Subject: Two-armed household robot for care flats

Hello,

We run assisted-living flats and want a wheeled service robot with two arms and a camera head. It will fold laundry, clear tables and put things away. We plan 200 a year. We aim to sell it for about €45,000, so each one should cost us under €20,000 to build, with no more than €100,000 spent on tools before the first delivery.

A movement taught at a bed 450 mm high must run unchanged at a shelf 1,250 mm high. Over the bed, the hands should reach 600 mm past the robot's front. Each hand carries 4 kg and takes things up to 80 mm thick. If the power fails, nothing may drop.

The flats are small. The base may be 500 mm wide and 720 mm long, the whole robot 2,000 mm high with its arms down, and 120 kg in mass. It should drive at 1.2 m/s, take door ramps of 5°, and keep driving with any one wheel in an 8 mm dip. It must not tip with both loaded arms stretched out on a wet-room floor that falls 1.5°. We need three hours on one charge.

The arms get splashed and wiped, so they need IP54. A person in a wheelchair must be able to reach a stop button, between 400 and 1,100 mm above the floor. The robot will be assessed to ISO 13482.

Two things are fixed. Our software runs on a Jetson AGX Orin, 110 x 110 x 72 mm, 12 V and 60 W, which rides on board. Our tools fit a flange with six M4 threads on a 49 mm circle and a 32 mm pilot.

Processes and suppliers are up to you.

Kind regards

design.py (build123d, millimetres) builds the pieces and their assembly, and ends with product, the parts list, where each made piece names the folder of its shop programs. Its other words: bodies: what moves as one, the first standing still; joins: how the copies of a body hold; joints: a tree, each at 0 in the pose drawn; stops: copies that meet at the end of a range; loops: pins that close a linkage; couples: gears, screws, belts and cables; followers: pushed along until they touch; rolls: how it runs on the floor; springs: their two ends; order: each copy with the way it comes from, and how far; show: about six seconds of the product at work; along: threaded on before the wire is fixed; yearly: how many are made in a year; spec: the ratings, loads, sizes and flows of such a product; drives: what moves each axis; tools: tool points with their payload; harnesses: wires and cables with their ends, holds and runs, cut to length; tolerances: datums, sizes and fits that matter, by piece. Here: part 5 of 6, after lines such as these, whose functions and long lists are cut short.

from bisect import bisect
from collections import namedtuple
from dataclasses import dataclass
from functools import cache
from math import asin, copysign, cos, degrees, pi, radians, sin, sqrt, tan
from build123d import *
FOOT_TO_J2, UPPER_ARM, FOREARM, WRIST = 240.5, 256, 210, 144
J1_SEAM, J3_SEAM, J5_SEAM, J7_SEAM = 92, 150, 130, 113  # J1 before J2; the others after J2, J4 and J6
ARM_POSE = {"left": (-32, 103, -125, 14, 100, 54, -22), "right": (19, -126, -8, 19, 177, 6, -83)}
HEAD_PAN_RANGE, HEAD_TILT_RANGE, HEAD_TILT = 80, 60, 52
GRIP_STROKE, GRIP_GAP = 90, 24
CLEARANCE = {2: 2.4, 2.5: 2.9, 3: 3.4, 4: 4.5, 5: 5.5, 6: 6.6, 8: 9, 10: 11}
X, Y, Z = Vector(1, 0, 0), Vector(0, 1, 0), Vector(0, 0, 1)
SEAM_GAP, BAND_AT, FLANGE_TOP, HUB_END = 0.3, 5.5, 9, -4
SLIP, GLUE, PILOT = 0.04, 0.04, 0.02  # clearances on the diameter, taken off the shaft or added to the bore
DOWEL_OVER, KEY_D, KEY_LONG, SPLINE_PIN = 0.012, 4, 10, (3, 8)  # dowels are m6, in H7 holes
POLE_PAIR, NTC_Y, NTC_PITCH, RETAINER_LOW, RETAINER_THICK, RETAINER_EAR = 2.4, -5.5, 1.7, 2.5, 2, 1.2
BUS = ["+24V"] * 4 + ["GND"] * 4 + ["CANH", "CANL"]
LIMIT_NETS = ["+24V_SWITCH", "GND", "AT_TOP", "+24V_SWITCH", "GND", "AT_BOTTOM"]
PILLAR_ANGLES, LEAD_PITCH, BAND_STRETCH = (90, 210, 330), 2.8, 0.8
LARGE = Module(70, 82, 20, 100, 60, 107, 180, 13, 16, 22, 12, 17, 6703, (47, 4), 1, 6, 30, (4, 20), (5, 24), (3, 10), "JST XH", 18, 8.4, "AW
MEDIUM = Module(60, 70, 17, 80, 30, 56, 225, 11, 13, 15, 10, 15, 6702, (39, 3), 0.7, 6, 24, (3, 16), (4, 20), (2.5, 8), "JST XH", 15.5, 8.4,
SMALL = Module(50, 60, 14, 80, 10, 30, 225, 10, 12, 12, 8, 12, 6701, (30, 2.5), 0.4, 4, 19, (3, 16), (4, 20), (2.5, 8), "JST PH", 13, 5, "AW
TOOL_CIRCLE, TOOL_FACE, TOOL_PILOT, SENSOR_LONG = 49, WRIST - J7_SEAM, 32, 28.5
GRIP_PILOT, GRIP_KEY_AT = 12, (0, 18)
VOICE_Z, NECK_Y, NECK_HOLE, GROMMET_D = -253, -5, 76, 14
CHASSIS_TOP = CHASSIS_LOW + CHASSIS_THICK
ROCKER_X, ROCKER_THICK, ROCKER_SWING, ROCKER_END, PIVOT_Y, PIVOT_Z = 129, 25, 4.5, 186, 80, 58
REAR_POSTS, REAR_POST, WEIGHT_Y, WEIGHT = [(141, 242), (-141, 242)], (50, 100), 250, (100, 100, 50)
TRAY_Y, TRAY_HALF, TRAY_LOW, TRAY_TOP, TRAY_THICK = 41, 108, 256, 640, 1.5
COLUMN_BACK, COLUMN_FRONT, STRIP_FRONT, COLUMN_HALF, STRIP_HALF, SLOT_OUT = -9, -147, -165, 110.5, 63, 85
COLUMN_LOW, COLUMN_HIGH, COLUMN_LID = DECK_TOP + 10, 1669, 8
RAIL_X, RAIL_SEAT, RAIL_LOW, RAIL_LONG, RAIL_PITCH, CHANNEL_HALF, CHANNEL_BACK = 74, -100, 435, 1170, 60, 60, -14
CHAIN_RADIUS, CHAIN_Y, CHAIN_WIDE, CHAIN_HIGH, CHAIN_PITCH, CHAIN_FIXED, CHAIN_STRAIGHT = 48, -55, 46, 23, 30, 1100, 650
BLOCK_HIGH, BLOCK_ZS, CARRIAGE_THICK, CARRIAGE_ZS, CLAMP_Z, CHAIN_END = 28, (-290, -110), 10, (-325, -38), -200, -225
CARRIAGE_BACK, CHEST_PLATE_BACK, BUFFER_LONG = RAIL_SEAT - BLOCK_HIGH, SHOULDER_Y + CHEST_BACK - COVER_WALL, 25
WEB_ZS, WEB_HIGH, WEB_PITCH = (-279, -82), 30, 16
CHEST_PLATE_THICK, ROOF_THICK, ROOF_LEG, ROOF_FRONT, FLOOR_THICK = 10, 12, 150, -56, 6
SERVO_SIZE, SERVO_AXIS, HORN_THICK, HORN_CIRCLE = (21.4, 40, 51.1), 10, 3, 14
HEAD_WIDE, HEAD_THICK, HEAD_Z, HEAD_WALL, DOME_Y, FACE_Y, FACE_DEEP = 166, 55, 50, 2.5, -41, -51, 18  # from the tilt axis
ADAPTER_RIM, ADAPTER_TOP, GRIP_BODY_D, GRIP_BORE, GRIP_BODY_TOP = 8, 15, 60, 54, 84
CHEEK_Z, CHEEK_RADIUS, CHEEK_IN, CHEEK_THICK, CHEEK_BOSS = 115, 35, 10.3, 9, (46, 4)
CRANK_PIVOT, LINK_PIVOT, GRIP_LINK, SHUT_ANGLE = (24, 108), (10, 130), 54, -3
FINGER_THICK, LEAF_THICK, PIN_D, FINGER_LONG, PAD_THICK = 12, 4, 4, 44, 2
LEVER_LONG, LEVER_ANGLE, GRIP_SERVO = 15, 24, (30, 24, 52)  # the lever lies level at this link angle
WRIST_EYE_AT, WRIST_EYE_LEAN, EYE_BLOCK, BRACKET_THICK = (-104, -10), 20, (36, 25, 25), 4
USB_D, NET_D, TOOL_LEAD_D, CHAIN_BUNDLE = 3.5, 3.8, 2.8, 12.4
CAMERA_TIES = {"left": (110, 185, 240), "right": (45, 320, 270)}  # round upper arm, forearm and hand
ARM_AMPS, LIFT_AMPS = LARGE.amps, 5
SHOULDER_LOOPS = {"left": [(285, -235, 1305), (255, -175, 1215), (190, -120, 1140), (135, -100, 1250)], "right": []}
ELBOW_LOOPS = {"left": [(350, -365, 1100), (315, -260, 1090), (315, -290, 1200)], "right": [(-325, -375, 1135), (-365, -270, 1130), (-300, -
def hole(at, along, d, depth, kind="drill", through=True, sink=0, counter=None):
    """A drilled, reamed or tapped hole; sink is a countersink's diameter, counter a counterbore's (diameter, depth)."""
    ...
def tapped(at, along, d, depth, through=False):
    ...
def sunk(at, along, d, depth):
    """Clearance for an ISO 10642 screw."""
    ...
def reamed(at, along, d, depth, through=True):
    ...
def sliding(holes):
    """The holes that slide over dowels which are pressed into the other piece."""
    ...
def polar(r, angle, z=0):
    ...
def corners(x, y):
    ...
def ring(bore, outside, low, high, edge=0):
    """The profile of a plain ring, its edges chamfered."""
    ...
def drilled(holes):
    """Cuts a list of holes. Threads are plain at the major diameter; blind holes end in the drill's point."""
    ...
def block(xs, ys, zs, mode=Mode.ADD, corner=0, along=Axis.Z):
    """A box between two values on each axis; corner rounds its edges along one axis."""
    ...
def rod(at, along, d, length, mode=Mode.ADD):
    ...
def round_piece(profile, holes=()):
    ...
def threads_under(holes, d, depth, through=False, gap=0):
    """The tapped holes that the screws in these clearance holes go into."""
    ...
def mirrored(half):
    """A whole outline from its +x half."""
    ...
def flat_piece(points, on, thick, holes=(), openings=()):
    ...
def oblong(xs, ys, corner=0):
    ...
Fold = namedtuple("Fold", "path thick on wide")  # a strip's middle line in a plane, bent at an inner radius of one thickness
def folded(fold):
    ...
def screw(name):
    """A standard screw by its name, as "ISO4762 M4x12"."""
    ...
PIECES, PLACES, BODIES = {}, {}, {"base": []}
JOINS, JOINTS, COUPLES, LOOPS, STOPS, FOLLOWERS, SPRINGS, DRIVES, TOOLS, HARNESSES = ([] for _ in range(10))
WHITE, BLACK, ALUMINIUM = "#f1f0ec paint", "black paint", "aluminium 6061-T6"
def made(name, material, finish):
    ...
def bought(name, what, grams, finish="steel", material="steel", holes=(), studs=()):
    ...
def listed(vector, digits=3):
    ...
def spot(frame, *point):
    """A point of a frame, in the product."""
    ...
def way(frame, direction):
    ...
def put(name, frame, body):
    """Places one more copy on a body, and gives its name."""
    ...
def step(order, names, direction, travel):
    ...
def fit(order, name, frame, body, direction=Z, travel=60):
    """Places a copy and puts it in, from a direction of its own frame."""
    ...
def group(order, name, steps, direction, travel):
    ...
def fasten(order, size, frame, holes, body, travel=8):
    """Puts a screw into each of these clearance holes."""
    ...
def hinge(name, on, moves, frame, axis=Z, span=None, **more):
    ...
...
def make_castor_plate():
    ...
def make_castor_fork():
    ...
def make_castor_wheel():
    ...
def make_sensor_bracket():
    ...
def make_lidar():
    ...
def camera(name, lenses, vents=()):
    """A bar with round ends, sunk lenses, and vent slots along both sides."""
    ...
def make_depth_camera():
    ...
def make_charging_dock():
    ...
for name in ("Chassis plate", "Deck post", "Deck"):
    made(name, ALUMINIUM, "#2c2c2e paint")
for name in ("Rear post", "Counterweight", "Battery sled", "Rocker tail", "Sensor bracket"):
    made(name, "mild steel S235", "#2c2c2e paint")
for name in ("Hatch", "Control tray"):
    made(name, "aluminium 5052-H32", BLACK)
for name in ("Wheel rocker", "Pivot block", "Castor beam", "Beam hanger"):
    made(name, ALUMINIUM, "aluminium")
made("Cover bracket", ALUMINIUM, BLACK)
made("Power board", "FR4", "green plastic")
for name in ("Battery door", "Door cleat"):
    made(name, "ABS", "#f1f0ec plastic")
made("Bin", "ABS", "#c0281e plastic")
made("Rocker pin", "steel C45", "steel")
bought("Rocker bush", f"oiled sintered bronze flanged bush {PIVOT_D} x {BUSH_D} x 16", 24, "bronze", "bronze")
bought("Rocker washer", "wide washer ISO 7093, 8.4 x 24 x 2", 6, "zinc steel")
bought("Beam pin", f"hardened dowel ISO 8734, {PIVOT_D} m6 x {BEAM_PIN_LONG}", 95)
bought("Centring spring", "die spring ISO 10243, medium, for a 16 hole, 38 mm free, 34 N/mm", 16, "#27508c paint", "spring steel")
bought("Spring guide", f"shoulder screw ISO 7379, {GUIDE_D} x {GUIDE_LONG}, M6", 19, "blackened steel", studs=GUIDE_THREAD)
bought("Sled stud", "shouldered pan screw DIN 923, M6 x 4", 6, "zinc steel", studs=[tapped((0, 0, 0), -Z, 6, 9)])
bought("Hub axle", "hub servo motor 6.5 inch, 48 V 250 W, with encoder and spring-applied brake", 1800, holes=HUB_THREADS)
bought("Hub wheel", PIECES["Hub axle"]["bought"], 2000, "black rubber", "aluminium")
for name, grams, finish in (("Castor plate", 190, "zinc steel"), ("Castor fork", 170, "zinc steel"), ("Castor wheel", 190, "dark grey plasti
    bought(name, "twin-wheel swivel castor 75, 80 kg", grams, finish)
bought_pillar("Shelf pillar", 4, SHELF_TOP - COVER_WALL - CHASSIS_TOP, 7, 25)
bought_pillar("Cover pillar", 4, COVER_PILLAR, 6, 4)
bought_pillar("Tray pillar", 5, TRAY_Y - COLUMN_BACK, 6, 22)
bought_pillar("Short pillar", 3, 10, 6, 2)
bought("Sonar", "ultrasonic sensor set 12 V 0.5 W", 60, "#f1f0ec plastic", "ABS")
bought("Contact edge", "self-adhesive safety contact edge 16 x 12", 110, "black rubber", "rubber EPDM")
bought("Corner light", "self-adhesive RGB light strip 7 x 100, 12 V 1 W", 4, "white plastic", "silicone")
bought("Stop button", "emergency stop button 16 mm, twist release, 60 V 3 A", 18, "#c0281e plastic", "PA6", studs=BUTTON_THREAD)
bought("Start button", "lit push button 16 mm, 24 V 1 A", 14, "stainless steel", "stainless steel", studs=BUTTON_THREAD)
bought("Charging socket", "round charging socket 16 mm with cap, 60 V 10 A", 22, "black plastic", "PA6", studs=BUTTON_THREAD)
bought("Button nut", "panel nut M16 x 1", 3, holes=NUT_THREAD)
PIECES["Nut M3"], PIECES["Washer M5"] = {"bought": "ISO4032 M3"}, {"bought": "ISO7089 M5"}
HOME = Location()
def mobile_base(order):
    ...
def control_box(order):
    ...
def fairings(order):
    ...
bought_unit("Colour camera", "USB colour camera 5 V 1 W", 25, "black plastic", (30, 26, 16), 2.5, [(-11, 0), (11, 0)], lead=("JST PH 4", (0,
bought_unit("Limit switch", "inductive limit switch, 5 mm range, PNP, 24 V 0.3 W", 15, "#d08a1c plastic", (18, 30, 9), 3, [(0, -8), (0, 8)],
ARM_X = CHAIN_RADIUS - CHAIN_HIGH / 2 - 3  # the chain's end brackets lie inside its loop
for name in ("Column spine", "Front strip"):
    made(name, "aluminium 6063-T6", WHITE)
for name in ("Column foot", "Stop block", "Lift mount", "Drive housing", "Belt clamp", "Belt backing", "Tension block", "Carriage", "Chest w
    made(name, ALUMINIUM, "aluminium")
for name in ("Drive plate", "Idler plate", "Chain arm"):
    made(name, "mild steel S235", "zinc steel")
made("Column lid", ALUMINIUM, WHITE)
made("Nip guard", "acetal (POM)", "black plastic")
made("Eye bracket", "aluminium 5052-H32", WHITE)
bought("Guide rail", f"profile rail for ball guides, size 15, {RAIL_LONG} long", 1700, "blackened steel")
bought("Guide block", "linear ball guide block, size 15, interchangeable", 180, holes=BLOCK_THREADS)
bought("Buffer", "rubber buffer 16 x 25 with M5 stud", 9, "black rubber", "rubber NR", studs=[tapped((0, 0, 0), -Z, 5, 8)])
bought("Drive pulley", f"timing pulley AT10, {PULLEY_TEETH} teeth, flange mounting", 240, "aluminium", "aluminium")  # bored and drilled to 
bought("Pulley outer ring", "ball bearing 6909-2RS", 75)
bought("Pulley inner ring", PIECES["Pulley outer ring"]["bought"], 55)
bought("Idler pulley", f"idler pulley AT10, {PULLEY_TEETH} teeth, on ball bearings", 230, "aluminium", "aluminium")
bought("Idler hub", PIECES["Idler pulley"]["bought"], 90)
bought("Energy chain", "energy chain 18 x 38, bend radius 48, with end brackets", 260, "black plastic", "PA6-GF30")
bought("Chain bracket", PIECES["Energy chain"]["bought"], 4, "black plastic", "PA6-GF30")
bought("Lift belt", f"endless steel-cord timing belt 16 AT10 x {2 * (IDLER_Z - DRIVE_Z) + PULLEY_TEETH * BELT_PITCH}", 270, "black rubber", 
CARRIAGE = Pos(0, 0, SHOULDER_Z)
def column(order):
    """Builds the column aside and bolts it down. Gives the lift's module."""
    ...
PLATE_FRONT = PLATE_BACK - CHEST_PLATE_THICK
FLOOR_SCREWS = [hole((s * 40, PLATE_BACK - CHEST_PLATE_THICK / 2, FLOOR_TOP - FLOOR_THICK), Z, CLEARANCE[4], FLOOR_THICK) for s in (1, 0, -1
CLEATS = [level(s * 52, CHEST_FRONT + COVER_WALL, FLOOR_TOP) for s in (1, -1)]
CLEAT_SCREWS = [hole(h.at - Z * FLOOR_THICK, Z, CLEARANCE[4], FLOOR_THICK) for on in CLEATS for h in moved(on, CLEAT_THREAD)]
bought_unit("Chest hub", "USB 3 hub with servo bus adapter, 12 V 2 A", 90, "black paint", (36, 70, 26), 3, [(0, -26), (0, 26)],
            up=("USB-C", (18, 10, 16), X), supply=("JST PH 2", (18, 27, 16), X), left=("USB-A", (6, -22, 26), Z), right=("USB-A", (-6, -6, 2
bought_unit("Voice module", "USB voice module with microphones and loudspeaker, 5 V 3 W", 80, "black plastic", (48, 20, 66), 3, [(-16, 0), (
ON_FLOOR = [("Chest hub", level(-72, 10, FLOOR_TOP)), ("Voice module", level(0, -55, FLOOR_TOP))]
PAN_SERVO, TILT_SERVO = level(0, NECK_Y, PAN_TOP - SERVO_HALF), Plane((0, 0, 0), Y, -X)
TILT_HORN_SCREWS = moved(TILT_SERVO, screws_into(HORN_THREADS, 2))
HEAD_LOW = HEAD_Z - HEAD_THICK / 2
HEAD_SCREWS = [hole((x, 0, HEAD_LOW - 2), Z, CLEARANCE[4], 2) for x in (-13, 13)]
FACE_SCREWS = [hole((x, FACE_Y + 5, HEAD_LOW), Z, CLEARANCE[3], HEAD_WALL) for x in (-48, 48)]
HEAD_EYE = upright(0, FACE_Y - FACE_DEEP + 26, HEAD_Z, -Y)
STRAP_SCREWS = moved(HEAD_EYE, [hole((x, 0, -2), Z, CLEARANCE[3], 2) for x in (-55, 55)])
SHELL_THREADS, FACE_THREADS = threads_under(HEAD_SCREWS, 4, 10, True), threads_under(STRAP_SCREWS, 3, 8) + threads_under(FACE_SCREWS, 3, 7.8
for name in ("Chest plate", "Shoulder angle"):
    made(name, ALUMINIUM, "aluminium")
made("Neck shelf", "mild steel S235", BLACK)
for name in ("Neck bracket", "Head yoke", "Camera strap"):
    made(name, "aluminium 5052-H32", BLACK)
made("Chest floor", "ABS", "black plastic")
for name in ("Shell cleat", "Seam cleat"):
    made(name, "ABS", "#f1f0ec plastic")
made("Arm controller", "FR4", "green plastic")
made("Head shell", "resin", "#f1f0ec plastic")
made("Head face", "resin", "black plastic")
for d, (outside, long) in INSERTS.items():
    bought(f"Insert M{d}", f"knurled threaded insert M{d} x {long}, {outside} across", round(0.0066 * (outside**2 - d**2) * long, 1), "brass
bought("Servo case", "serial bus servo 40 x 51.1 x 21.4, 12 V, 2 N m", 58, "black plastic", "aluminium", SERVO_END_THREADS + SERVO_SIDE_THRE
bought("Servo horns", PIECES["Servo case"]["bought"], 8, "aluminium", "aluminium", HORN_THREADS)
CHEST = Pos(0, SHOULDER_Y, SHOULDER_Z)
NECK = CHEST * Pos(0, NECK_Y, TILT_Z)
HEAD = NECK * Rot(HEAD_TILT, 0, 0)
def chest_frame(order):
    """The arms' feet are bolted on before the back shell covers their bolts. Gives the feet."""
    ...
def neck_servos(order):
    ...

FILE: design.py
def camera_head(order):
    def with_inserts(name, threads, direction):
        aside = []
        host = fit(aside, name, HEAD, "head tilt")
        JOINS.extend([fit(aside, f"Insert M{h.d}", HEAD * Plane(h.at, z_dir=h.along).location, "head tilt", -Z, 20), host, "glue"] for h in threads)
        group(steps, name.lower(), aside, way(HEAD, direction), 60)

    steps = []
    fit(steps, "Camera strap", HEAD, "head tilt")
    mount(steps, "Depth camera", HEAD, HEAD_EYE, "head tilt", 2)
    with_inserts("Head face", FACE_THREADS, -Y)
    fasten(steps, "ISO4762 M3x8", HEAD, STRAP_SCREWS, "head tilt")
    with_inserts("Head shell", SHELL_THREADS, Y)
    fasten(steps, "ISO7380 M3x8", HEAD, FACE_SCREWS, "head tilt")
    fit(steps, "Head yoke", HEAD, "head tilt", -Z)
    fasten(steps, "ISO4762 M4x10", HEAD, HEAD_SCREWS, "head tilt")
    group(order, "head", steps, way(HEAD, Z), 50)
    fasten(order, "ISO4762 M2x4", HEAD, TILT_HORN_SCREWS, "head tilt")
    hinge("head pan", "chest", "head pan", CHEST * PAN_SERVO.location, Z, (-HEAD_PAN_RANGE, HEAD_PAN_RANGE), after={"head tilt": -HEAD_TILT})
    hinge("head tilt", "head pan", "head tilt", NECK, X, (-HEAD_TILT_RANGE - HEAD_TILT, HEAD_TILT_RANGE - HEAD_TILT))


def chest_floor(order):
    steps = []
    fit(steps, "Chest floor", CHEST, "chest")
    for name, on in ON_FLOOR:
        mount(steps, name, CHEST, on, "chest", FLOOR_THICK)
    group(order, "chest floor", steps, -Z, 80)
    fasten(order, "ISO7380 M4x16", CHEST, FLOOR_SCREWS, "chest")


def close_chest(order):
    steps = []
    shell = fit(steps, "Chest front", CHEST, "chest")
    JOINS.extend([fit(steps, "Shell cleat", CHEST * on.location, "chest", Y), shell, "glue"] for on in CLEATS)
    JOINS.extend([fit(steps, "Seam cleat", CHEST * Pos(h.at.X, 0, 0), "chest", Y), shell, "glue"] for h in SEAM_SCREWS)
    order.append({"group": "chest front", "steps": steps})
    order.append({"put": ["@chest front"], "path": [[0, -92, 0], [0, 0, -300]]})
    fasten(order, "ISO7380 M4x16", CHEST, CLEAT_SCREWS, "chest")
    fasten(order, "ISO10642 M3x12", CHEST, SEAM_SCREWS, "chest")


# ================================================================ grippers and wrist cameras
def link_angle(gap):
    """How far the links lean outward at a gap between the pads."""
    return degrees(asin(gap / 2 / GRIP_LINK + sin(radians(SHUT_ANGLE))))


def crosshead_z(gap):
    return CRANK_PIVOT[1] + LEVER_LONG * sin(radians(link_angle(gap) - LEVER_ANGLE))


def pin_hole(at, thick, runs=False):
    return hole((*at, thick), -Z, PIN_D + 0.1 * runs - 0.02 * (not runs), thick, "ream")


bought_unit("Wrist camera", "stereo depth camera 130 x 30 x 28, USB 5 V 2.5 W", 135, "#1c1d20 plastic", (130, 30, 28), 4, [(-11, 0), (11, 0)], usb=("USB-C", (-65, 0, 9), -X))
LEVER_END = tuple(polar(LEVER_LONG, 180 + LEVER_ANGLE))[:2]
HEEL = (CRANK_PIVOT[0] - LINK_PIVOT[0], CRANK_PIVOT[1] - LINK_PIVOT[1])
PAD_X = -LINK_PIVOT[0] - GRIP_LINK * sin(radians(SHUT_ANGLE))
CRANK_HOLES = [pin_hole((0, 0), LEAF_THICK, True), pin_hole((0, GRIP_LINK), LEAF_THICK), pin_hole(LEVER_END, LEAF_THICK)]
FINGER_HOLES = [pin_hole(at, FINGER_THICK, True) for at in ((0, 0), HEEL)]
ADAPTER_PROFILE = [(4, ADAPTER_TOP), ((GRIP_BORE - SLIP) / 2, ADAPTER_TOP, 0.6), ((GRIP_BORE - SLIP) / 2, ADAPTER_RIM), (GRIP_BODY_D / 2, ADAPTER_RIM), (GRIP_BODY_D / 2, 0, 0.5),
                   ((GRIP_PILOT - PILOT) / 2, 0), ((GRIP_PILOT - PILOT) / 2, -BRACKET_THICK - 3.5, 0.5), (4, -BRACKET_THICK - 3.5)]
ADAPTER_KEY = sliding([reamed((*GRIP_KEY_AT, ADAPTER_TOP), -Z, KEY_D, ADAPTER_TOP)])
ADAPTER_SCREWS = [hole((h.at.X, h.at.Y, ADAPTER_TOP), -Z, CLEARANCE[4], ADAPTER_TOP, counter=(8, 11.2)) for h in SENSOR_THREADS if abs(h.at.X) > 1]
GRIP_SERVO_SCREWS = [sunk((x, 0, 0), Z, 3, ADAPTER_TOP) for x in (-11, 11)]
GRIP_SIDE_SCREWS = [hole(polar(GRIP_BODY_D / 2, a, 11.5), -polar(1, a), 2.7, 3.5, sink=5.8) for a in (60, 120, 240, 300)]
CHEEK_SCREWS = [hole((x, y, GRIP_BODY_TOP - 5), Z, CLEARANCE[3], 5) for x, y in corners(12, CHEEK_IN + CHEEK_THICK / 2)]
GRIP_BODY_PROFILE = [(12, GRIP_BODY_TOP), (GRIP_BODY_D / 2, GRIP_BODY_TOP, 3), (GRIP_BODY_D / 2, ADAPTER_RIM, 0.3), (GRIP_BORE / 2, ADAPTER_RIM, 0.5), (GRIP_BORE / 2, GRIP_BODY_TOP - 5), (12, GRIP_BODY_TOP - 5)]
GRIP_LEAD_Z = 48
GRIP_BODY_HOLES = [*GRIP_SIDE_SCREWS, *CHEEK_SCREWS, hole((0, GRIP_BODY_D / 2, GRIP_LEAD_Z), -Y, GROMMET_D, 4.5)]
ADAPTER_THREADS = [tapped(h.at + h.along * 3, h.along, 2.5, 6) for h in GRIP_SIDE_SCREWS]
CHEEK_PINS = [hole((s * x, z, CHEEK_THICK + CHEEK_BOSS[1]), -Z, PIN_D - 0.02, CHEEK_THICK + CHEEK_BOSS[1], "ream") for x, z in (CRANK_PIVOT, LINK_PIVOT) for s in (1, -1)]
CHEEK_THREADS = [tapped((x, GRIP_BODY_TOP, CHEEK_THICK / 2), Y, 3, 8) for x in (-12, 12)]
ROD_SCREW = [hole((0, 5.5, FINGER_THICK / 2), -Y, CLEARANCE[4], 19.5)]
ROD_THREAD = [tapped((0, 0, -14), -Z, 4, 8)]
WRIST_EYE = Plane((0, *WRIST_EYE_AT), X, (0, sin(radians(WRIST_EYE_LEAN)), cos(radians(WRIST_EYE_LEAN))))
BRACKET_TIP, BRACKET_KNEE = (tuple(WRIST_EYE.from_local_coords((0, y, -EYE_BLOCK[2] - BRACKET_THICK / 2)))[1:] for y in (-12, 24))
BRACKET_FOLD = Fold([(GRIP_BODY_D / 2, BRACKET_THICK / 2), (-48, BRACKET_THICK / 2), BRACKET_KNEE, BRACKET_TIP], BRACKET_THICK, Plane.YZ.offset(-18), 36)
EYE_BLOCK_HOLES = unit_holes("Wrist camera", Plane.XY, EYE_BLOCK[2])
BRACKET_HOLES = [*(hole((h.at.X, h.at.Y, 0), Z, h.d, BRACKET_THICK) for h in ADAPTER_SCREWS), *unit_holes("Wrist camera", WRIST_EYE.offset(-EYE_BLOCK[2]), BRACKET_THICK),
                 reamed((0, 0, BRACKET_THICK), -Z, GRIP_PILOT, BRACKET_THICK), *sliding([reamed((*GRIP_KEY_AT, BRACKET_THICK), -Z, KEY_D, BRACKET_THICK)])]


def make_camera_bracket():
    with BuildPart() as piece:
        folded(BRACKET_FOLD)
        block((-20, 20), (0, 40), (0, BRACKET_THICK), Mode.SUBTRACT)
        rod((0, 0, 0), Z, GRIP_BODY_D, BRACKET_THICK)
        drilled(BRACKET_HOLES)
    return piece.part


def make_camera_block():
    return flat_piece(corners(EYE_BLOCK[0] / 2, EYE_BLOCK[1] / 2), Plane.XY, -EYE_BLOCK[2], EYE_BLOCK_HOLES)


def make_wrist_camera():
    return camera("Wrist camera", ((-47, 12), (-20, 9), (10, 9), (47, 12)), range(-40, 41, 20))


def make_tool_adapter():
    return round_piece(ADAPTER_PROFILE, ADAPTER_SCREWS + ADAPTER_KEY + GRIP_SERVO_SCREWS + ADAPTER_THREADS)


def make_gripper_body():
    return round_piece(GRIP_BODY_PROFILE, GRIP_BODY_HOLES)


def make_gripper_cheek():
    with BuildPart() as piece:
        with BuildSketch() as plan:
            with Locations((0, CHEEK_Z)):
                Circle(CHEEK_RADIUS)
            split(bisect_by=Plane((0, GRIP_BODY_TOP, 0), z_dir=Y))
        extrude(amount=CHEEK_THICK)
        rod((0, CHEEK_Z, CHEEK_THICK), Z, CHEEK_BOSS[0] - 2, CHEEK_BOSS[1])
        drilled(CHEEK_PINS + CHEEK_THREADS)
    return piece.part


def leaf(points, wide, holes):
    """A flat link with round ends along a line."""
    with BuildPart() as piece:
        with BuildSketch():
            for a, b in zip(points, points[1:]):
                SlotCenterPoint((Vector(a) + Vector(b)) / 2, b, wide)
        extrude(amount=LEAF_THICK)
        drilled(holes)
    return piece.part


def make_gripper_crank():
    return leaf([LEVER_END, (0, 0), (18, 20), (0, GRIP_LINK)], 11, CRANK_HOLES)


def make_gripper_link():
    return leaf([(0, 0), (0, GRIP_LINK)], 10, CRANK_HOLES[:2])


def make_finger():
    back = PAD_X + PAD_THICK
    return flat_piece([(back, FINGER_LONG), (back, -3, 5), (HEEL[0] - 2, HEEL[1] - 8, 5), (HEEL[0] + 8, HEEL[1] - 2, 5), (back + 11, 6, 8), (back + 7, FINGER_LONG, 3)], Plane.XY, FINGER_THICK, FINGER_HOLES)


def make_finger_pad():
    return flat_piece(oblong((12, FINGER_LONG), (0, FINGER_THICK), 1), Plane.YZ.offset(PAD_X), PAD_THICK)


def make_crosshead():
    """The cranks' pins run in its two open slots. It is screwed to the rod from above, between the cheeks."""
    slot = PIN_D / 2 + 0.04
    return flat_piece(mirrored([(6, -14), (14, -6, 2), (14, -slot), (6, -slot, 2), (6, slot, 2), (14, slot), (14, 5.5, 2)]), Plane.XY, FINGER_THICK, ROD_SCREW)


def make_grip_servo():
    wide, deep, high = GRIP_SERVO
    with BuildPart() as piece:
        block((-wide / 2, wide / 2), (-deep / 2, deep / 2), (ADAPTER_TOP, ADAPTER_TOP + high), corner=3)
        rod((0, 0, ADAPTER_TOP + high), -Z, 8.06, 40, Mode.SUBTRACT)
        drilled(threads_under(GRIP_SERVO_SCREWS, 3, 7))
    return piece.part


def make_grip_rod():
    return round_piece(ring(0, 8, -70, -14), ROD_THREAD)


def dowel(length):
    return round_piece(ring(0, PIN_D, 0, length, 0.4))


def make_pivot_pin():
    return dowel(36)


def make_link_pin():
    return dowel(20)


for name in ("Gripper body", "Gripper cheek", "Gripper crank", "Gripper link", "Finger"):
    made(name, ALUMINIUM, "#1f2326 aluminium")
made("Tool adapter", ALUMINIUM, "aluminium")
made("Camera bracket", "aluminium 5052-H32", "aluminium")
made("Camera block", "acetal (POM)", "black plastic")
made("Crosshead", "brass C360", "brass")
made("Finger pad", "rubber NBR", "black rubber")
PIECES["Pivot pin"], PIECES["Link pin"] = {"bought": "ISO2338 4x36"}, {"bought": "ISO2338 4x20"}
bought("Grip servo", "linear servo actuator 650 N, 16 mm stroke, 24 V 20 W, self-locking", 150, "black plastic", "aluminium", threads_under(GRIP_SERVO_SCREWS, 3, 7))
bought("Grip rod", PIECES["Grip servo"]["bought"], 20, holes=ROD_THREAD)


def gripper(order, side, tool, hand):
    """A linear servo pushes a crosshead, which swings two cranks; a link beside each crank keeps its finger parallel."""
    frame, grip, lean, steps = tool * Pos(0, 0, BRACKET_THICK), f"{side} grip", link_angle(GRIP_GAP), []
    head_at, across = frame * Pos(0, 0, crosshead_z(GRIP_GAP)), Rot(90, 0, 0)
    layers = (-FINGER_THICK / 2 - 0.1 - LEAF_THICK, FINGER_THICK / 2 + 0.1)
    fit(order, "Camera bracket", tool, hand)
    fit(order, "Camera block", tool * WRIST_EYE.location, hand)
    camera_copy = mount(order, "Wrist camera", tool, Plane(WRIST_EYE.origin, X if side == "left" else -X, WRIST_EYE.z_dir), hand, EYE_BLOCK[2] + BRACKET_THICK)
    fit(steps, "Tool adapter", frame, hand)
    actuator = [put("Grip servo", frame, hand), put("Grip rod", head_at, grip)]
    step(steps, actuator, way(frame, Z), 20)
    fasten(steps, "ISO10642 M3x20", frame, GRIP_SERVO_SCREWS, hand)
    group(order, f"{side} grip servo", steps, way(frame, Z), 20)
    fasten(order, "ISO4762 M4x14", frame, ADAPTER_SCREWS, hand)
    steps = []
    body = fit(steps, "Gripper body", frame, hand)
    cheeks = [fit(steps, "Gripper cheek", frame * Rot(0, 0, turn) * across * Pos(0, 0, CHEEK_IN), hand, Y) for turn in (0, 180)]
    fasten(steps, "ISO4762 M3x12", frame, CHEEK_SCREWS, hand)
    group(order, f"{side} gripper body", steps, way(frame, Z), 100)
    fasten(order, "ISO10642 M2.5x8", frame, GRIP_SIDE_SCREWS, hand)
    crosshead = head_at * across * Pos(0, 0, -FINGER_THICK / 2)
    fit(order, "Crosshead", crosshead, grip, Y)
    fasten(order, "ISO4762 M4x25", crosshead, ROD_SCREW, grip)
    JOINTS.append({"name": grip, "type": "slide", "on": hand, "moves": grip, "at": spot(frame, 0, 0, 55), "axis": way(frame, Z), "range": [round(crosshead_z(gap) - crosshead_z(GRIP_GAP), 2) for gap in (0.1, GRIP_STROKE)]})
    DRIVES.append({"joint": grip, "by": actuator, "rated": 650, "peak": 800, "speed": 10, "brake": True})
    for jaw, turn in (("A", 0), ("B", 180)):
        flat = frame * Rot(0, 0, turn) * across
        crank, link, finger = (f"{side} {name} {jaw}" for name in ("crank", "link", "finger"))
        swung = {crank: flat * Pos(*CRANK_PIVOT) * Rot(0, 0, -lean), link: flat * Pos(*LINK_PIVOT) * Rot(0, 0, -lean)}
        tip, steps = swung[link] * Pos(0, GRIP_LINK) * Rot(0, 0, lean) * Pos(0, 0, -FINGER_THICK / 2), []
        JOINS.append([fit(steps, "Finger", tip, finger), fit(steps, "Finger pad", tip, finger, -X), "glue"])
        for moves, name, pins in ((crank, "Gripper crank", CRANK_HOLES[1:]), (link, "Gripper link", CRANK_HOLES[1:2])):
            leaves = [fit(steps, name, swung[moves] * Pos(0, 0, z), moves, Z * copysign(1, z), 20) for z in layers]
            for h in pins:
                pin = fit(steps, "Link pin", swung[moves] * Pos(h.at.X, h.at.Y, -10), moves, Z, 25)
                JOINS.extend([pin, plate, "press"] for plate in leaves)
            hinge(moves, hand, moves, swung[moves])
        group(order, finger, steps, way(flat, X), 60)
        for pivot in swung.values():
            pin = fit(order, "Pivot pin", pivot * Pos(0, 0, -18), hand, Z, 45)
            JOINS.extend([pin, cheek, "press"] for cheek in cheeks)
        hinge(finger, crank, finger, swung[crank] * Pos(0, GRIP_LINK))
        LOOPS.append({"between": [finger, link], "at": spot(swung[link], 0, GRIP_LINK, 0), "axis": way(flat, Z)})
        LOOPS.append({"between": [grip, crank], "type": "slot", "at": spot(swung[crank], *LEVER_END, 0), "axis": way(flat, Z), "along": way(flat, X)})
    TOOLS.append({"on": body, "at": spot(frame, 0, 0, 205), "payload_kg": 4})  # 5 kg at the flange, less the gripper
    return {"frame": frame, "servo": actuator[0], "camera": camera_copy, "body": body}


# ================================================================ wiring
CUT_LENGTHS = {  # each harness's free lengths, run by run
    "Battery": [145, 410], "Lidar": [70], "Base camera": [29], "Dock": [155], "Charging socket": [150, 145, 170], "Contact edge": [70, 145], "wheel supply": [50], "wheel motor": [160], "front light": [190], "rear light": [150, 200, 250],
    "Left base sensors": [120, 215, 85, 130, 145, 95, 105], "Battery door": [95, 100, 125], "Right base sensors": [120, 215, 85, 195, 95], "Deck supply": [345], "Deck network": [240],
    "Drive converter supply": [190], "Drive converter out": [170], "Logic converter supply": [250], "Logic converter out": [210], "Computer supply": [90],
    "Switch supply": [150], "Hub supply": [200], "Hub link": [210], "Computer network": [225], "Lift bus": [215], "Shunt": [285], "Stop button": [235, 235], "Stop loop": [280], "Start button": [195],
    "Column": [170, 112, 80, 58, 150, 220, 220, 215, 95, 165, 85, 115, 200, 190],
    "Chain": [150, 140, 115, 75, 75, 235, 275, 115, 110, 103, 140, 301, 883, 128, 101, 60, 115, 95, 155, 135, 160, 105, 95, 90, 195, 410], "Pan servo": [250], "Tilt servo": [95],
    "bus 0": [190], "bus 1": [12, 160, 135], "bus 2": [12, 303], "bus 3": [11, 137, 140], "bus 4": [11, 260], "bus 5": [9, 128, 100], "bus 6": [9, 231], "bus 7": [13, 255, 75],
    "gripper": [150, 19], "Left wrist camera": [440, 400, 420, 580, 310], "Right wrist camera": [420, 400, 440, 620, 315],
}

def port(copy, name):
    """The end of a harness at a bought unit's socket."""
    kind, number = copy.rsplit("-", 1)
    frame, (plug, at, out) = PLACES[kind][int(number) - 1], UNITS[kind].ports[name]
    return end(copy, plug, frame, at, out, row=way(frame, port_plane(at, out).x_dir))


def end(copy, by, frame, at, out, **more):
    return {"on": copy, "by": by, "at": spot(frame, at), "out": way(frame, out), **more}


def header(copy, ref, **more):
    return {"board": copy, "ref": ref, **more}


def harness(name, after, ends, runs, holds=None, cover=None, **contents):
    """Each run names ends and holds in turn, with points between them; a last item may give it another cover."""
    lengths, laid = iter(CUT_LENGTHS.get(name, CUT_LENGTHS.get(name.removeprefix("left ").removeprefix("right "), ()))), []
    for run in runs:
        words, run = (run[-1], run[:-1]) if isinstance(run[-1], dict) else ({"cover": cover} if cover else {}, run)
        via = [part for item in run[:-1] for part in ([item, next(lengths, 0)] if isinstance(item, str) else [listed(item)])]
        laid.append({"via": [*via, run[-1]], **words})
    HARNESSES.append({"name": name, "after": after, "ends": ends, "holds": holds or {}, "runs": laid, **contents})


def wires(nets, size, amps, pins=None, a="a", b="b", signal=None, kind="silicone"):
    """Wires from pin to like pin, or between the pairs given; supply and motor wires carry amps."""
    colours = {"+": "red", "GND": "black", "CANH": "yellow", "CANL": "green", "U": "brown", "V": "blue", "W": "orange"}
    rows = []
    for net, (first, second) in zip(nets, pins or [(k + 1, k + 1) for k in range(len(nets))]):
        heavy = net[0] == "+" or net in ("GND", "U", "V", "W")
        rows.append([net, f"{a}.{first}", f"{b}.{second}", f"{size if heavy else signal or size} {kind} {colours.get('+' if net[0] == '+' else net.split('>')[-1], 'white')}", amps if heavy else 0.1])
    return rows


def module_leads(module):
    m, frame, name, board = module["size"], module["fixed"], module["name"], module["Board"]
    for part, unit, ref, at, pitch, nets, size, amps in (("motor", "Stator", "J3", (m.lead_at - 0.5, 0, m.z_plate + 0.5), LEAD_PITCH, "UVW", m.phase_wire, round(m.watts / 24, 1)),
                                                         ("brake", "Brake body", "J4", (-m.lead_at, 0, m.z_brake - 1), LEAD_PITCH, ["+24V", "BRAKE"], "AWG28", 0.13),
                                                         ("thermistor", "Stator", "J5", (-m.lead_at, NTC_Y, m.z_plate + 0.5), NTC_PITCH, ["WINDING", "GND"], "AWG30", 0.1)):
        ends = {"a": end(module[unit], "lead", frame, at, -Z, row=way(frame, Y), pitch=pitch), "b": header(board, ref, out=way(frame, Z))}
        HARNESSES.append({"name": f"{name} {part}", "after": board, "ends": ends, "runs": [{"via": ["a", round(at[2] - m.z_board, 1), "b"], "cover": "sleeve"}], "wires": wires(nets, size, amps)})


def bus_wires(m):
    """The wires that feed a module: four pairs share the current, and together bear more than the fuse before them."""
    nets = [net + ">+24V_IN" * (m == SMALL and net == "+24V") for net in BUS]
    return wires(nets, "AWG26" if m == SMALL else "AWG24", m.amps / BUS.count("GND"), signal="AWG28", kind="PTFE flex")


def arm_wiring(side, built):
    """24 V and CAN from board to board, through each joint's tube and along the neck of the next link.
    Each module is plugged in before it slides home; the spare length then lies in one turn behind its board, or under the cap before it.
    From the retainer through the joint the fine-stranded wires lie loose, only the CAN pair twisted, so each turns by itself. J7's two turns wind and unwind a coil in the wrist flange;
    one more turn lies in the force sensor's pocket, so the sensor is plugged in 50 off the flange."""
    modules, frames = built["modules"], built["frames"]
    for k, (module, link) in enumerate(zip(modules, [*LINKS.values(), None])):
        module_leads(module)
        m, fixed, turning = module["size"], module["fixed"], module["turning"]
        holds = {"board": {"tie": module["Retainer"], "at": spot(fixed, 0, m.plug_at / 2, m.z_back - m.loop + 0.2), "along": way(fixed, Y)}}
        points, beyond = [spot(fixed, 0, 0, m.z_tail - 3), spot(turning, 0, 0, FLANGE_TOP)], []
        if not link:
            holds["far"] = {"by": "glue", "on": built["links"][-2], "at": spot(turning, 0, -15.2, TOOL_FACE - 4.9), "along": way(turning, X), "after": built["links"][-2]}
            points += [spot(turning, polar(15, 90 * n, FLANGE_TOP + 4 + 1.4 * n)) for n in range(7)]
            beyond = [spot(turning, polar(r, a, TOOL_FACE + z)) for r, a, z in ((11, -10, -5), (8.5, 80, -2), (8.5, 170, 1), (7, 260, 3))]
            far = end(built["links"][-1], "JST PH 4", built["tool"], (0, 0, 18 - SENSOR_LONG), -Z, row=way(built["tool"], X))
            rows = wires(["+24V_TOOL", *BUS[-3:]], "AWG26", 0.9, [(11, 1), (8, 2), (9, 3), (10, 4)], signal="AWG28", kind="PTFE flex")
        else:
            n, onward, far = modules[k + 1]["size"], modules[k + 1]["fixed"], header(modules[k + 1]["Board"], "J1")
            middle, rows = lambda z: spot(frames[k + 1], 0, sum(eased(link.rows, z)[1:3]) / 2, z), bus_wires(n)
            if k % 2:
                spare = [spot(turning, polar(m.d / 2 - r, a, cap_face(m) - drop)) for r, a, drop in ((12, 130, 4), (9, 200, 3), (9, 270, 3), (9, 340, 3), (10, 50, 4))]
                points += [*spare, middle(m.skin / 2), middle(m.skin / 2 + 12)]
            else:
                z, wall = link.seam + 34, lambda z: inset(link.rows, z)[3]
                holds["far"] = {"by": "glue", "on": built["links"][k + 1], "at": spot(frames[k + 1], 0, wall(z) - 2.6, z),
                                "along": way(frames[k + 1], (0, wall(z + 4) - wall(z - 4), 8))}
                spare = [spot(onward, polar(n.d / 2 - r, a, n.z_back - n.loop + drop)) for r, a, drop in ((3, -125, 4), (4, -165, 4), (10, -190, 2), (15, -150, 0))]
                beyond = [spot(onward, 0, 2 - n.d / 2, n.z_board), *spare]
        runs = [["board", *points, "far"], ["far", *beyond, "b", {"cover": "braid"} if link else {}]] if "far" in holds else [["board", *points, "b"]]
        harness(f"{side} bus {k + 1}", module["Retainer"], {"a": header(module["Board"], "J2", fitted_in_place=True, keyed="label"), "b": far}, [["a", "board"], *runs], holds, wires=rows)


def make_tie_mount():
    with BuildPart() as piece:
        block((-9.5, 9.5), (-9.5, 9.5), (0, 1.5), corner=2)
        block((-5, 5), (-3, 3), (1.5, 4.5))
        block((-2.5, 2.5), (-3, 3), (1.5, 3.3), Mode.SUBTRACT)
    return piece.part


def make_grommet():
    return round_piece([(TOOL_LEAD_D / 2, 7), (4, 7), (5, 2), (GROMMET_D / 2 + 1.5, 2, 0.5), (GROMMET_D / 2 + 1.5, 0), (GROMMET_D / 2 + 0.1, 0), (GROMMET_D / 2 + 0.1, -5, 0.6), (TOOL_LEAD_D / 2, -5)])


bought("Tie mount", "self-adhesive cable tie mount 19 x 19", 0.7, "black plastic", "PA6")
bought("Grommet", "slit strain-relief grommet for a 14 hole", 1.5, "black rubber", "rubber EPDM")
USB, NET = {"kind": "black USB cable, flex", "d": USB_D, "amps": 0.9}, {"kind": "Cat6 slim patch cable, flex", "d": NET_D}


def find_step(steps, copy):
    """The list of steps that puts a copy, and its place there."""
    for k, here in enumerate(steps):
        if found := (steps, k) if copy in here.get("put", ()) else find_step(here.get("steps", ()), copy):
            return found


def tied(host, at, normal, along, bundle, frame=HOME, **more):
    """Sticks a tie mount on a copy, right after that is put, and gives the hold on it."""
    mount_copy = put("Tie mount", frame * Plane(at, along, normal).location, next(body for body, names in BODIES.items() if host in names))
    steps, k = find_step(ORDER, host)
    steps.insert(k + 1, {"put": [mount_copy], "path": [listed(Vector(way(frame, normal)) * 10), *[[0, -170, 0]] * ("spine" in host and normal != Y)]})
    JOINS.append([mount_copy, host, "glue"])
    return {"tie": mount_copy, "at": spot(frame, Vector(at) + normal * (4.6 + bundle / 2)), "along": way(frame, along), **more}


def lead(name, after, a, b, points=(), cable=None, **contents):
    """A harness of one run: a ready-made cable, or wires in a braid that keeps them off the plates' edges."""
    harness(name, after, {"a": a, "b": b}, [["a", *points, "b"]], **contents, **({"cables": [{**cable, "from": "a", "to": "b"}]} if cable else {"cover": "braid"}))


def supply(net, size, amps, **more):
    return wires(["GND", net], size, amps, **more)


def power(name, **more):
    return header("Power board-1", f"J{list(POWER_SOCKETS).index(name) + 1}", keyed="label", **more)


def base_wiring():
    controller = lambda name: {**port("Base controller-1", name), "keyed": "label"}
    light = lambda n: end(f"Corner light-{n}", "lead", PLACES["Corner light"][n - 1], (LIGHT_RADIUS, 0, 0), -X)
    harness("Battery", "Shelf pillar-1", {"a": port("Battery-1", "out"), "b": controller("battery")}, [["a", (-70, 302, 161), (-106, 280, 161), "post"], ["post", (-108, 30, 175), (-40, -70, 200), "b"]],
            {"post": tied("Rear post-2", (REAR_POST[0] / 2 - REAR_POSTS[0][0], 225, 161), X, Y, 9.8)}, "braid", wires=supply("+48V", "AWG12", 25))
    lead("Lidar", "Shelf pillar-1", port("Lidar-1", "link"), controller("lidar"), wires=wires(["+12V", "GND", "TX_P", "TX_N", "RX_P", "RX_N"], "AWG26", 0.3))
    lead("Base camera", "@front sensors", port("Depth camera-1", "usb"), controller("lens"), cable=USB)
    lead("Dock", "Shelf pillar-1", port("Charging dock-1", "link"), controller("dock"), [(-47, -237, 114), (-45, -212, 180)], wires=supply("+48V", "AWG16", 10))
    harness("Charging socket", "@skirt", {"a": button_end("Charging socket", 1), "b": controller("charger")},
            [["a", (142, 115, 205), (130, 85, 160), "rear"], ["rear", (106, -20, 155), "front"], ["front", (112, -100, 175), (62, -134, 202), "b"]],
            {name: tied("Chassis plate-1", (129, y, CHASSIS_TOP), Z, Y, 5.6) for name, y in (("rear", 50), ("front", -70))}, "braid", wires=supply("+48V", "AWG16", 10))
    harness("Contact edge", "@skirt", {"a": end("Contact edge-1", "lead", HOME, EDGE_LEAD, Y), "b": controller("edge")}, [["a", (-66, -266, 42), "dock"], ["dock", (-56, -245, 114), (-66, -207, 170), "b"]],
            {"dock": tied("Charging dock-1", (-55, -260.5, 66), Y, Z, 2.8)}, "braid", wires=wires(["EDGE", "GND"], "AWG26", 0.1))
    for k, (side, s) in enumerate((("left", 1), ("right", -1)), 1):
        driver, lamp = f"Wheel driver-{k}", ["+12V", "GND", "COLOUR"]
        lead(f"{side} wheel supply", "Shelf pillar-1", controller(side), port(driver, "supply"), wires=wires(["+48V", "GND", "CANH", "CANL"], "AWG18", 5, signal="AWG24"))
        lead(f"{side} wheel motor", "Shelf pillar-1", end(f"Hub axle-{k}", "lead", PLACES["Hub axle"][k - 1], (0, 0, -ROCKER_THICK), -Z), port(driver, "motor"), [(s * 72, -12, 114), (s * 70, -22, 172)],
             wires=wires("UVW", "AWG18", 5) + wires(["+5V", "GND", "A", "B", "Z", "+BRAKE", "RELEASE"], "AWG26", 0.2, [(n, n) for n in range(4, 11)]))
        lead(f"{side} front light", "@skirt", light(k), {**controller(f"front_{side}"), "fitted_in_place": True}, [(s * 90, -190, 180)], wires=wires(lamp, "AWG26", 0.1))
        lead_way = [["a", (s * 174, 265, 230), (s * 172, 190, 205), "post"], ["post", (s * 118, 150, 180), "floor"], ["floor", (s * 108, -20, 145), (s * 104, -125, 175), (s * 96, -165, 182), "b"]]
        harness(f"{side} rear light", "@skirt", {"a": light(k + 2), "b": {**controller(f"rear_{side}"), "fitted_in_place": True}}, lead_way,
                {"post": tied(f"Rear post-{k}", (s * 145, REAR_POSTS[0][1] - REAR_POST[1] / 2, 200), -Y, X, 2.9), "floor": tied("Chassis plate-1", (s * 129, 25, CHASSIS_TOP), Z, Y, 2.9)},
                "braid", wires=wires(lamp, "AWG26", 0.1))
        ends = {"sonar": end(f"Sonar-{k}", "lead", PLACES["Sonar"][k - 1], (0, 10, -20), -Z), "b": controller(f"sonar_{side}")}
        runs, rows = [["sonar", "t1"], ["t1", "t2"], ["t2", (s * 98, -128, 165), "b"]], wires(["+12V", "GND", "TRIGGER", "ECHO"], "AWG26", 0.1, a="sonar")
        holds = {t: tied("Chassis plate-1", (s * 110, y, CHASSIS_TOP), Z, Y, 4.6) for t, y in (("t1", 110), ("t2", -95))}
        if s > 0:
            holds["post"] = tied("Rear post-1", (REAR_POSTS[0][0] - REAR_POST[0] / 2, 225, 175), -X, Y, 3.3)
            ends["door"] = door_plug(1, "Battery door.plug")
            runs += [["post", "t1"], ["door", (90, 284, 165), (107, 262, 172), "post"]]
            rear = {"stop": ("door", 1), "power": ("door", 3)}
        else:
            ends["speaker"] = port("Speaker-1", "link")
            runs.append(["speaker", (-174, 210, 200), (-160, 175, 170), "t1"])
            rear = {"speaker": ("speaker", 1)}
        for n, (name, (unit, pin)) in enumerate(rear.items()):
            ends[f"{name}_plug"] = controller(name)
            runs.append(["t2", (s * 98, -140 - 14 * n, 165), f"{name}_plug"])
            rows += wires([name.upper(), "GND"], "AWG26", 0.5, [(pin, 1), (pin + 1, 2)], unit, f"{name}_plug")
        harness(f"{side.title()} base sensors", "@skirt", ends, runs, holds, "braid", wires=rows)
    harness("Battery door", "Button nut-2", {"plug": door_plug(-1, "Left base sensors.door"), "stop": button_end("Stop button", 1), "power": button_end("Start button", 1)},
            [["plug", (-24, 294, 175), "tie"], ["tie", (42, 285, 192), (15, 274, 205), "stop"], ["tie", (80, 292, 190), (78, 275, 203), "power"]],
            {"tie": tied("Battery door-1", (-15, 10, 0), -Z, X, 3.3, DOOR.location)}, "braid",
            wires=[row for name, pin in (("stop", 1), ("power", 3)) for row in wires([name.upper(), "GND"], "AWG26", 0.5, [(1, pin), (2, pin + 1)], name, "plug")])


def door_plug(s, mate):
    """One half of the plug pair behind the battery door. It comes 50 out of the doorway with the door, and is parted there."""
    return {"by": "JST SM 4", "at": [25, 288, 160], "out": [s, 0, 0], "row": [0, 0, 1], "mates": mate}


def button_end(name, number):
    return end(f"{name}-{number}", "lead", PLACES[name][number - 1], (0, 0, -26), -Z)


def control_wiring():
    done, window = "@converters", lambda x: (x, TRAY_Y, 420)
    lead("Deck supply", "@skirt", port("Base controller-1", "deck"), power("base", after=done), [(25, -50, 215), (25, 15, 248), (30, 45, 278), (80, 105, 312)], wires=supply("+48V", "AWG14", 14.5))
    lead("Deck network", "@skirt", port("Base controller-1", "net"), {**port("Network switch-1", "base"), "after": done}, [(-25, -50, 220), (-30, 15, 248), (-40, 42, 272)], cable=NET)
    for name, unit, socket, points, net, size, amps in (("drives", "Drive", "supply", [(-40, 120, 325), (-108, 122, 290)], "+48V_DRIVES", "AWG14", 12), ("24 V", "Drive", "out", [(70, 118, 350), (110, 122, 295)], "+24V", "AWG14", 2 * ARM_AMPS + LIFT_AMPS),
                                                        ("logic", "Logic", "supply", [(55, 135, 345), (-60, 180, 300)], "+48V_LOGIC", "AWG18", 2.5), ("12 V", "Logic", "out", [(85, 150, 365), (72, 180, 290)], "+12V_IN", "AWG16", 7)):
        lead(f"{unit} converter {socket}", done, power(name), port(f"{unit} converter-1", socket), points, wires=supply(net, size, amps))
    lead("Computer supply", done, power("computer"), port("Computer-1", "supply"), [(45, 88, 408)], wires=supply("+12V", "AWG18", 5, pins=[(1, 2), (2, 1)]))
    lead("Switch supply", done, power("switch"), port("Network switch-1", "supply"), [(-10, 112, 375)], wires=wires(["+12V_AUX", "GND"], "AWG22", 0.3))
    lead("Hub supply", done, power("hub"), {**port("Column hub-1", "supply"), "after": "Power board-1"}, [(26, 70, 410), window(20), (60, 25, 470)], wires=wires(["+12V_AUX", "GND"], "AWG22", 1))
    lead("Hub link", done, port("Computer-1", "hub"), {**port("Column hub-1", "up"), "after": "Power board-1"}, [(5, TRAY_Y, 412), (30, 15, 430), (80, 25, 490)], cable=USB)
    lead("Computer network", done, port("Computer-1", "net"), port("Network switch-1", "computer"), [(-32, 85, 395), (-25, 102, 320), (-25, 80, 280)], cable=NET)
    module_leads(LIFT)
    pins = [(pin, k) for k, pin in enumerate((1, 2, 5, 6, 9, 10), 1)]
    lead("Lift bus", "@column", header(LIFT["Board"], "J1"), power("lift", after=done), [(-5, 20, 345), window(-12), (-5, 75, 405)], wires=[
        [f"{net}>{far}" if net != far else net, *rest] for (net, *rest), far in zip(wires([BUS[pin - 1] for pin, _ in pins], "AWG22", LIFT_AMPS / 2, pins, signal="AWG26"), POWER_SOCKETS["lift"][3])])
    lead("Shunt", done, power("shunt"), {**port("Shunt regulator-1", "link"), "after": "Power board-1", "keyed": "label"}, [(45, 105, 385), (0, 75, 428), (-5, TRAY_Y, 429), (-15, 20, 470), (-35, 22, 500)], wires=supply("+24V", "AWG16", 12))
    harness("Stop button", done, {"a": button_end("Stop button", 2), "b": power("stop")}, [["a", (75, 60, 630), "t"], ["t", (103, 60, 400), (103, 62, 320), (90, 74, 303), "b"]],
            {"t": tied("Control tray-1", (95, TRAY_Y + TRAY_THICK, 500), Y, Z, 2.3)}, wires=wires(["ENABLE", "COIL"], "AWG24", 0.1))
    lead("Stop loop", "@skirt", {**port("Base controller-1", "enable"), "keyed": "label"}, power("enable", after=done), [(42, -50, 215), (37, 15, 248), (38, 45, 272), (55, 78, 285)], wires=wires(POWER_SOCKETS["enable"][3], "AWG24", 0.1))
    lead("Start button", done, button_end("Start button", 2), port("Computer-1", "start"), [(-75, 70, 600)], wires=wires(["START", "GND"], "AWG26", 0.1))


def column_wiring():
    """The two cameras and the limit switches, down the back of the channel, behind the energy chain's sweep."""
    later, laid = lambda copy, name: {**port(copy, name), "after": "@control tray", "keyed": "label"}, "@lift drive"
    ends = {"front": {**port("Colour camera-2", "lead"), "after": "Colour camera-2"}, "rear": port("Colour camera-1", "lead"), "high": port("Limit switch-2", "lead"), "low": port("Limit switch-1", "lead"),
            "hub1": later("Column hub-1", "top"), "hub2": later("Column hub-1", "rear"), "limits": header(LIFT["Board"], "J6")}
    holds = {f"t{k}": tied("Column spine-1", (-10, CHANNEL_BACK, z), -Y, Z, 6.2) for k, z in enumerate((1530, 1380, 1160, 940, 725))}
    holds |= {"lid": tied("Column spine-1", (-16, CHANNEL_BACK, 1640), -Y, Z, USB_D), "back": tied("Column spine-1", (-15, COLUMN_BACK, 480), Y, Z, 3.4),
              "y": {"at": [-50, 12, 660], "along": listed(Vector(-2, 1, -1).normalized())}}
    runs = [["front", (-12, -60, COLUMN_HIGH + 32), (-16, -21, COLUMN_HIGH + 4), "lid"], ["lid", "t0"], ["rear", "t0"], ["high", "t1"], *([f"t{k}", f"t{k + 1}", {"cover": "braid"}] for k in range(4)),
            ["t4", (-22, -12, 678), "y"], ["low", (-22, -19, 580), (-25, -12, 655), "y"], ["y", (-80, 25, 630), "hub1"], ["y", (-88, 22, 615), "hub2"],
            ["y", (-60, 4, 610), "back"], ["back", (-8, 2, 400), "limits"]]
    harness("Column", laid, ends, runs, holds, cables=[{**USB, "from": "front", "to": "hub1"}, {**USB, "from": "rear", "to": "hub2"}],
            wires=[row for first, switch in ((0, "high"), (3, "low")) for row in wires(LIMIT_NETS[first:first + 3], "AWG26", 0.1, [(n, first + n) for n in (1, 2, 3)], switch, "limits")])


def chain_wiring():
    """From the control box through the energy chain, past the belt and out by the column's slot, into the chest."""
    on_carriage, in_chest = (lambda *p: spot(CARRIAGE, p)), (lambda *p: spot(CHEST, p))
    box = {"left24": power("left"), "right24": power("right"), "low12": power("chest"), **{f"{side}_net": port("Network switch-1", side) for side in ARM_POSE},
           **{f"{name}_usb": port("Computer-1", name) for name in ("chest", "head", "voice")}}
    chest = {**{f"{side}{k}": header(f"Arm controller-{n}", f"J{k}") for n, side in enumerate(ARM_POSE, 1) for k in (1, 2)}, "can": header("Arm controller-2", "J4"),
             "hub12": port("Chest hub-1", "supply"), "chest": port("Chest hub-1", "up"), "voice": port("Voice module-1", "usb")}
    ends = {**{k: {**e, "after": "@converters", "keyed": "label"} for k, e in box.items()}, **{k: {**e, "after": "@chest floor", "keyed": "label"} for k, e in chest.items()},
            "head": {**port("Depth camera-2", "usb"), "after": "@head face"}}
    back, r = TRAY_Y + TRAY_THICK, CHAIN_BUNDLE / 2
    holds = {"power": tied("Control tray-1", (70, back, 470), Y, Z, 7.5, after="@converters"), "net": tied("Control tray-1", (-68, back, 470), Y, Z, 6.5, after="@converters"),
             "y": {"at": [18, 18, 662], "along": [0, 1, 0]},
             **{name: tied("Column spine-1", (CHANNEL_HALF, CHAIN_Y, z), -X, Z, CHAIN_BUNDLE) for name, z in (("low", 750), ("fixed", CHAIN_FIXED - 50))},
             "moving": {"tie": "Chain arm-1", "at": on_carriage(-ARM_X - r - 2.8, CHAIN_Y, CHAIN_END - 32), "along": [0, 0, 1]},
             "back": tied("Carriage-1", (0, CARRIAGE_BACK, -280), Y, Vector(1, 0, 1), CHAIN_BUNDLE, CARRIAGE),
             "slot": {"tie": "Chest web-1", "at": on_carriage(RAIL_X, CHEST_PLATE_BACK + 10, WEB_ZS[0] + WEB_HIGH / 2 + r + 0.1), "along": [0, -1, 0], "after": "Chest web-1"},
             "fan": {"at": in_chest(45, 48, -255), "along": listed(Vector(-1, -0.3, 0).normalized())},
             "neck": tied("Chest plate-1", (-15, PLATE_FRONT, -95), -Y, Z, USB_D, CHEST, after="@pan servo")}
    runs = [*([name, "power"] for name in ("left24", "right24", "low12")), ["left_net", "net"], ["right_net", "net"], ["power", (62, 54, 620), "y", {"cover": "braid"}], ["net", (-62, 66, 600), (-20, 60, 655), "y"],
            *([f"{name}_usb", (0, 50, 658), "y"] for name in ("chest", "head", "voice")), ["y", (35, -30, 680), "low"], ["low", "fixed", {"cover": "ties"}], ["fixed", "moving", {"chain": True}],
            ["moving", on_carriage(-28, -62, -295), on_carriage(-26, -92, -310), "back", {"cover": "braid"}], ["back", on_carriage(28, -128, -255), on_carriage(52, -136, -250), "slot", {"cover": "braid"}],
            ["slot", "fan"], *(["fan", name] for name in chest), ["fan", in_chest(-10, 56, -170), in_chest(-25, 58, -130), "neck"],
            ["neck", in_chest(-26, 25, -45), in_chest(-28, -20, -18), spot(HEAD, 0, -20, HEAD_LOW), spot(HEAD, 15, 0, HEAD_Z), "head"]]
    harness("Chain", "Drive housing-1", ends, runs, holds, cables=[*({**NET, "from": f"{side}_net", "to": f"{side}2"} for side in ARM_POSE), *({**USB, "from": f"{name}_usb", "to": name} for name in ("chest", "head", "voice"))],
            wires=[*(row for side in ARM_POSE for row in supply(f"+24V_{side.upper()}>+24V", "AWG16", ARM_AMPS, a=f"{side}24", b=f"{side}1")),
                   *wires(["+12V_AUX", "GND"], "AWG24", 1, a="low12", b="hub12"), *wires(["LIFT_H", "LIFT_L"], "AWG26", 0.1, [(3, 1), (4, 2)], "low12", "can")])


def head_wiring():
    socket = lambda k, z: end(f"Servo case-{k}", "JST PH 3", PLACES["Servo case"][k - 1], (-SERVO_SIZE[0] / 2, 20, z), -X, row=way(PLACES["Servo case"][k - 1], Y))
    bus = wires(["GND", "+12V", "DATA"], "AWG24", 1)
    lead("Pan servo", "@pan servo", port("Chest hub-1", "servos"), socket(1, -8), [spot(CHEST, p) for p in ((-45, 50, -215), (-16, 52, -145), (-30, 40, -100))], wires=bus)
    lead("Tilt servo", "Servo case-2", socket(1, 8), socket(2, 8), [spot(CHEST, -26, -15, -30)], wires=bus)


def tool_wiring(side, built, grip):
    """The arm's feed, the loop from the tool port to the gripper, and the wrist camera's lead along the outside of the arm."""
    k, s = (1, 1) if side == "left" else (2, -1)
    first, frame, frames = built["modules"][0], grip["frame"], built["frames"]
    spare = [spot(first["fixed"], polar(24, 90 + 90 * n, LARGE.z_back - 44 + 4 * n)) for n in (1, 2, 3)]  # a coil in the foot, so that J1 is plugged in outside it
    lead(f"{side} bus 0", f"Arm controller-{k}", header(f"Arm controller-{k}", "J3"), header(first["Board"], "J1", keyed="label"), spare, wires=bus_wires(LARGE))

    def grommet(host, on, body):
        copy, (steps, n) = put("Grommet", on, body), find_step(ORDER, host)
        steps.insert(n + 1, {"put": [copy], "from": way(on, Z), "travel": 30})
        JOINS.append([copy, host, "press"])
        return {"by": copy, "at": spot(on, 0, 0, 1), "along": way(on, Z)}

    ends = {"a": end(built["links"][-1], "M8 4", built["tool"], (0, SMALL.skin / 2 + 3, 10 - SENSOR_LONG), Y), "b": end(grip["servo"], "lead", frame, (0, GRIP_SERVO[1] / 2, GRIP_LEAD_Z), Y)}
    cores = [[net, str(n), str(n), colour, amps] for n, (net, colour, amps) in enumerate((("+24V", "brown", 0.5), ("RS485_A", "white", 0.1), ("GND", "blue", 0.5), ("RS485_B", "black", 0.1)), 1)]
    harness(f"{side} gripper", f"@{side} gripper body", ends, [["a", spot(frame, 0, 100, 12), "g"], ["g", "b"]],
            {"g": grommet(grip["body"], frame * upright(0, GRIP_BODY_D / 2, GRIP_LEAD_Z, Y).location, built["bodies"][-1])}, cables=[{"kind": "4x0.14 cable", "d": TOOL_LEAD_D, "from": "a", "to": "b", "cores": cores}])
    holds = {"g": grommet("Chest back-1", CHEST * upright(*BACK_GROMMETS[k - 1].at, Y).location, "chest")}
    for name, n, z, m, angle in zip(("upper", "fore", "hand"), (2, 4, 6), (J3_SEAM - 25, J5_SEAM - 20, J7_SEAM - 40), (MEDIUM, SMALL, SMALL), CAMERA_TIES[side]):
        holds[name] = {"by": "tape", "on": built["links"][n], "at": spot(frames[n], polar((m.skin + TOOL_LEAD_D) / 2 + 0.1, angle, z)), "along": way(frames[n], Z)}  # a hook-and-loop strap round the link
    wrist_loop = [spot(frames[7], -s * x, y, z) for x, y, z in ((150, -90, 45), (140, -30, 40), (50, -45, 35), (5, -40, 5))]
    start, turn = CAMERA_TIES[side][1], CAMERA_TIES[side][2] + ARM_POSE[side][4] - CAMERA_TIES[side][1]
    fore_loop = [spot(frames[4], polar(r, start + share * turn, z)) for r, share, z in ((75, 0.95, FOREARM + 15), (125, 0.55, FOREARM - 5), (70, 0.15, FOREARM - 45))]
    harness(f"{side.title()} wrist camera", f"@{side} finger B", {"a": port(grip["camera"], "usb"), "b": {**port("Chest hub-1", side), "keyed": "label"}},
            [["a", *wrist_loop, "hand"], ["hand", *fore_loop, "fore"], ["fore", *ELBOW_LOOPS[side], "upper"], ["upper", *SHOULDER_LOOPS[side], "g"], ["g", *(spot(CHEST, p) for p in ((s * 90, 62, -100), (s * 28, 60, -130), (0, 50, -185))), "b"]], holds,
            cables=[{**USB, "kind": "black USB robot cable, torsion rated", "d": TOOL_LEAD_D, "from": "a", "to": "b"}])


# ================================================================ the whole robot, in its order of assembly
ORDER = []
WHEELS = mobile_base(ORDER)
LIFT = column(ORDER)
control_box(ORDER)
FEET = chest_frame(ORDER)
chest_floor(ORDER)
ARMS = {side: arm(ORDER, side, foot) for side, foot in FEET.items()}

GRIPPERS = {side: gripper(ORDER, side, built["tool"], built["bodies"][-1]) for side, built in ARMS.items()}
neck_servos(ORDER)
close_chest(ORDER)
camera_head(ORDER)
fairings(ORDER)
base_wiring()
control_wiring()
column_wiring()
chain_wiring()
head_wiring()
for side in ARM_POSE:
    arm_wiring(side, ARMS[side])
    tool_wiring(side, ARMS[side], GRIPPERS[side])


def arms_at(angles):
    return {f"{side} J{k + 1}": (-1) ** k * (to - drawn) for side in ARM_POSE for k, (to, drawn) in enumerate(zip(angles[side], ARM_POSE[side]))}


def grips_at(gap):
    return {f"{side} grip": round(crosshead_z(gap) - crosshead_z(GRIP_GAP), 2) for side in ARM_POSE}


if __name__ == "__main__":
    assembly = Compound(children=[
        *copies("Chassis plate", make_chassis_plate()),  # Chassis plate
        *copies("Deck post", make_deck_post()),  # Deck post
        *copies("Rear post", make_rear_post()),  # Rear post
        *copies("Sunk screw M8x25", screw("ISO10642 M8x25")),  # Sunk screw M8x25
        *copies("Counterweight", make_counterweight()),  # Counterweight
        *copies("Base controller", plain_unit("Base controller")),  # Base controller
        *copies("Cap screw M4x16", screw("ISO4762 M4x16")),  # Cap screw M4x16
        *copies("Wheel driver", plain_unit("Wheel driver")),  # Wheel driver
        *copies("Speaker", plain_unit("Speaker")),  # Speaker
        *copies("Cap screw M3x16", screw("ISO4762 M3x16")),  # Cap screw M3x16
        *copies("Charging dock", make_charging_dock()),  # Charging dock
        *copies("Sensor bracket", make_sensor_bracket()),  # Sensor bracket
        *copies("Lidar", make_lidar()),  # Lidar
        *copies("Cap screw M3x8", screw("ISO4762 M3x8")),  # Cap screw M3x8
        *copies("Depth camera", make_depth_camera()),  # Depth camera
        *copies("Wheel rocker", make_wheel_rocker()),  # Wheel rocker
        *copies("Rocker pin", make_rocker_pin()),  # Rocker pin
        *copies("Washer M5", make_washer_m5()),  # Washer M5
        *copies("Rocker tail", make_rocker_tail()),  # Rocker tail
        *copies("Sunk screw M6x16", screw("ISO10642 M6x16")),  # Sunk screw M6x16
        *copies("Hub axle", make_hub_axle()),  # Hub axle
        *copies("Hub wheel", make_hub_wheel()),  # Hub wheel
        *copies("Cap screw M5x35", screw("ISO4762 M5x35")),  # Cap screw M5x35
        *copies("Castor plate", make_castor_plate()),  # Castor plate
        *copies("Castor fork", make_castor_fork()),  # Castor fork
        *copies("Castor wheel", make_castor_wheel()),  # Castor wheel
        *copies("Cap screw M6x10", screw("ISO4762 M6x10")),  # Cap screw M6x10
        *copies("Pivot block", make_pivot_block()),  # Pivot block
        *copies("Rocker bush", make_rocker_bush()),  # Rocker bush
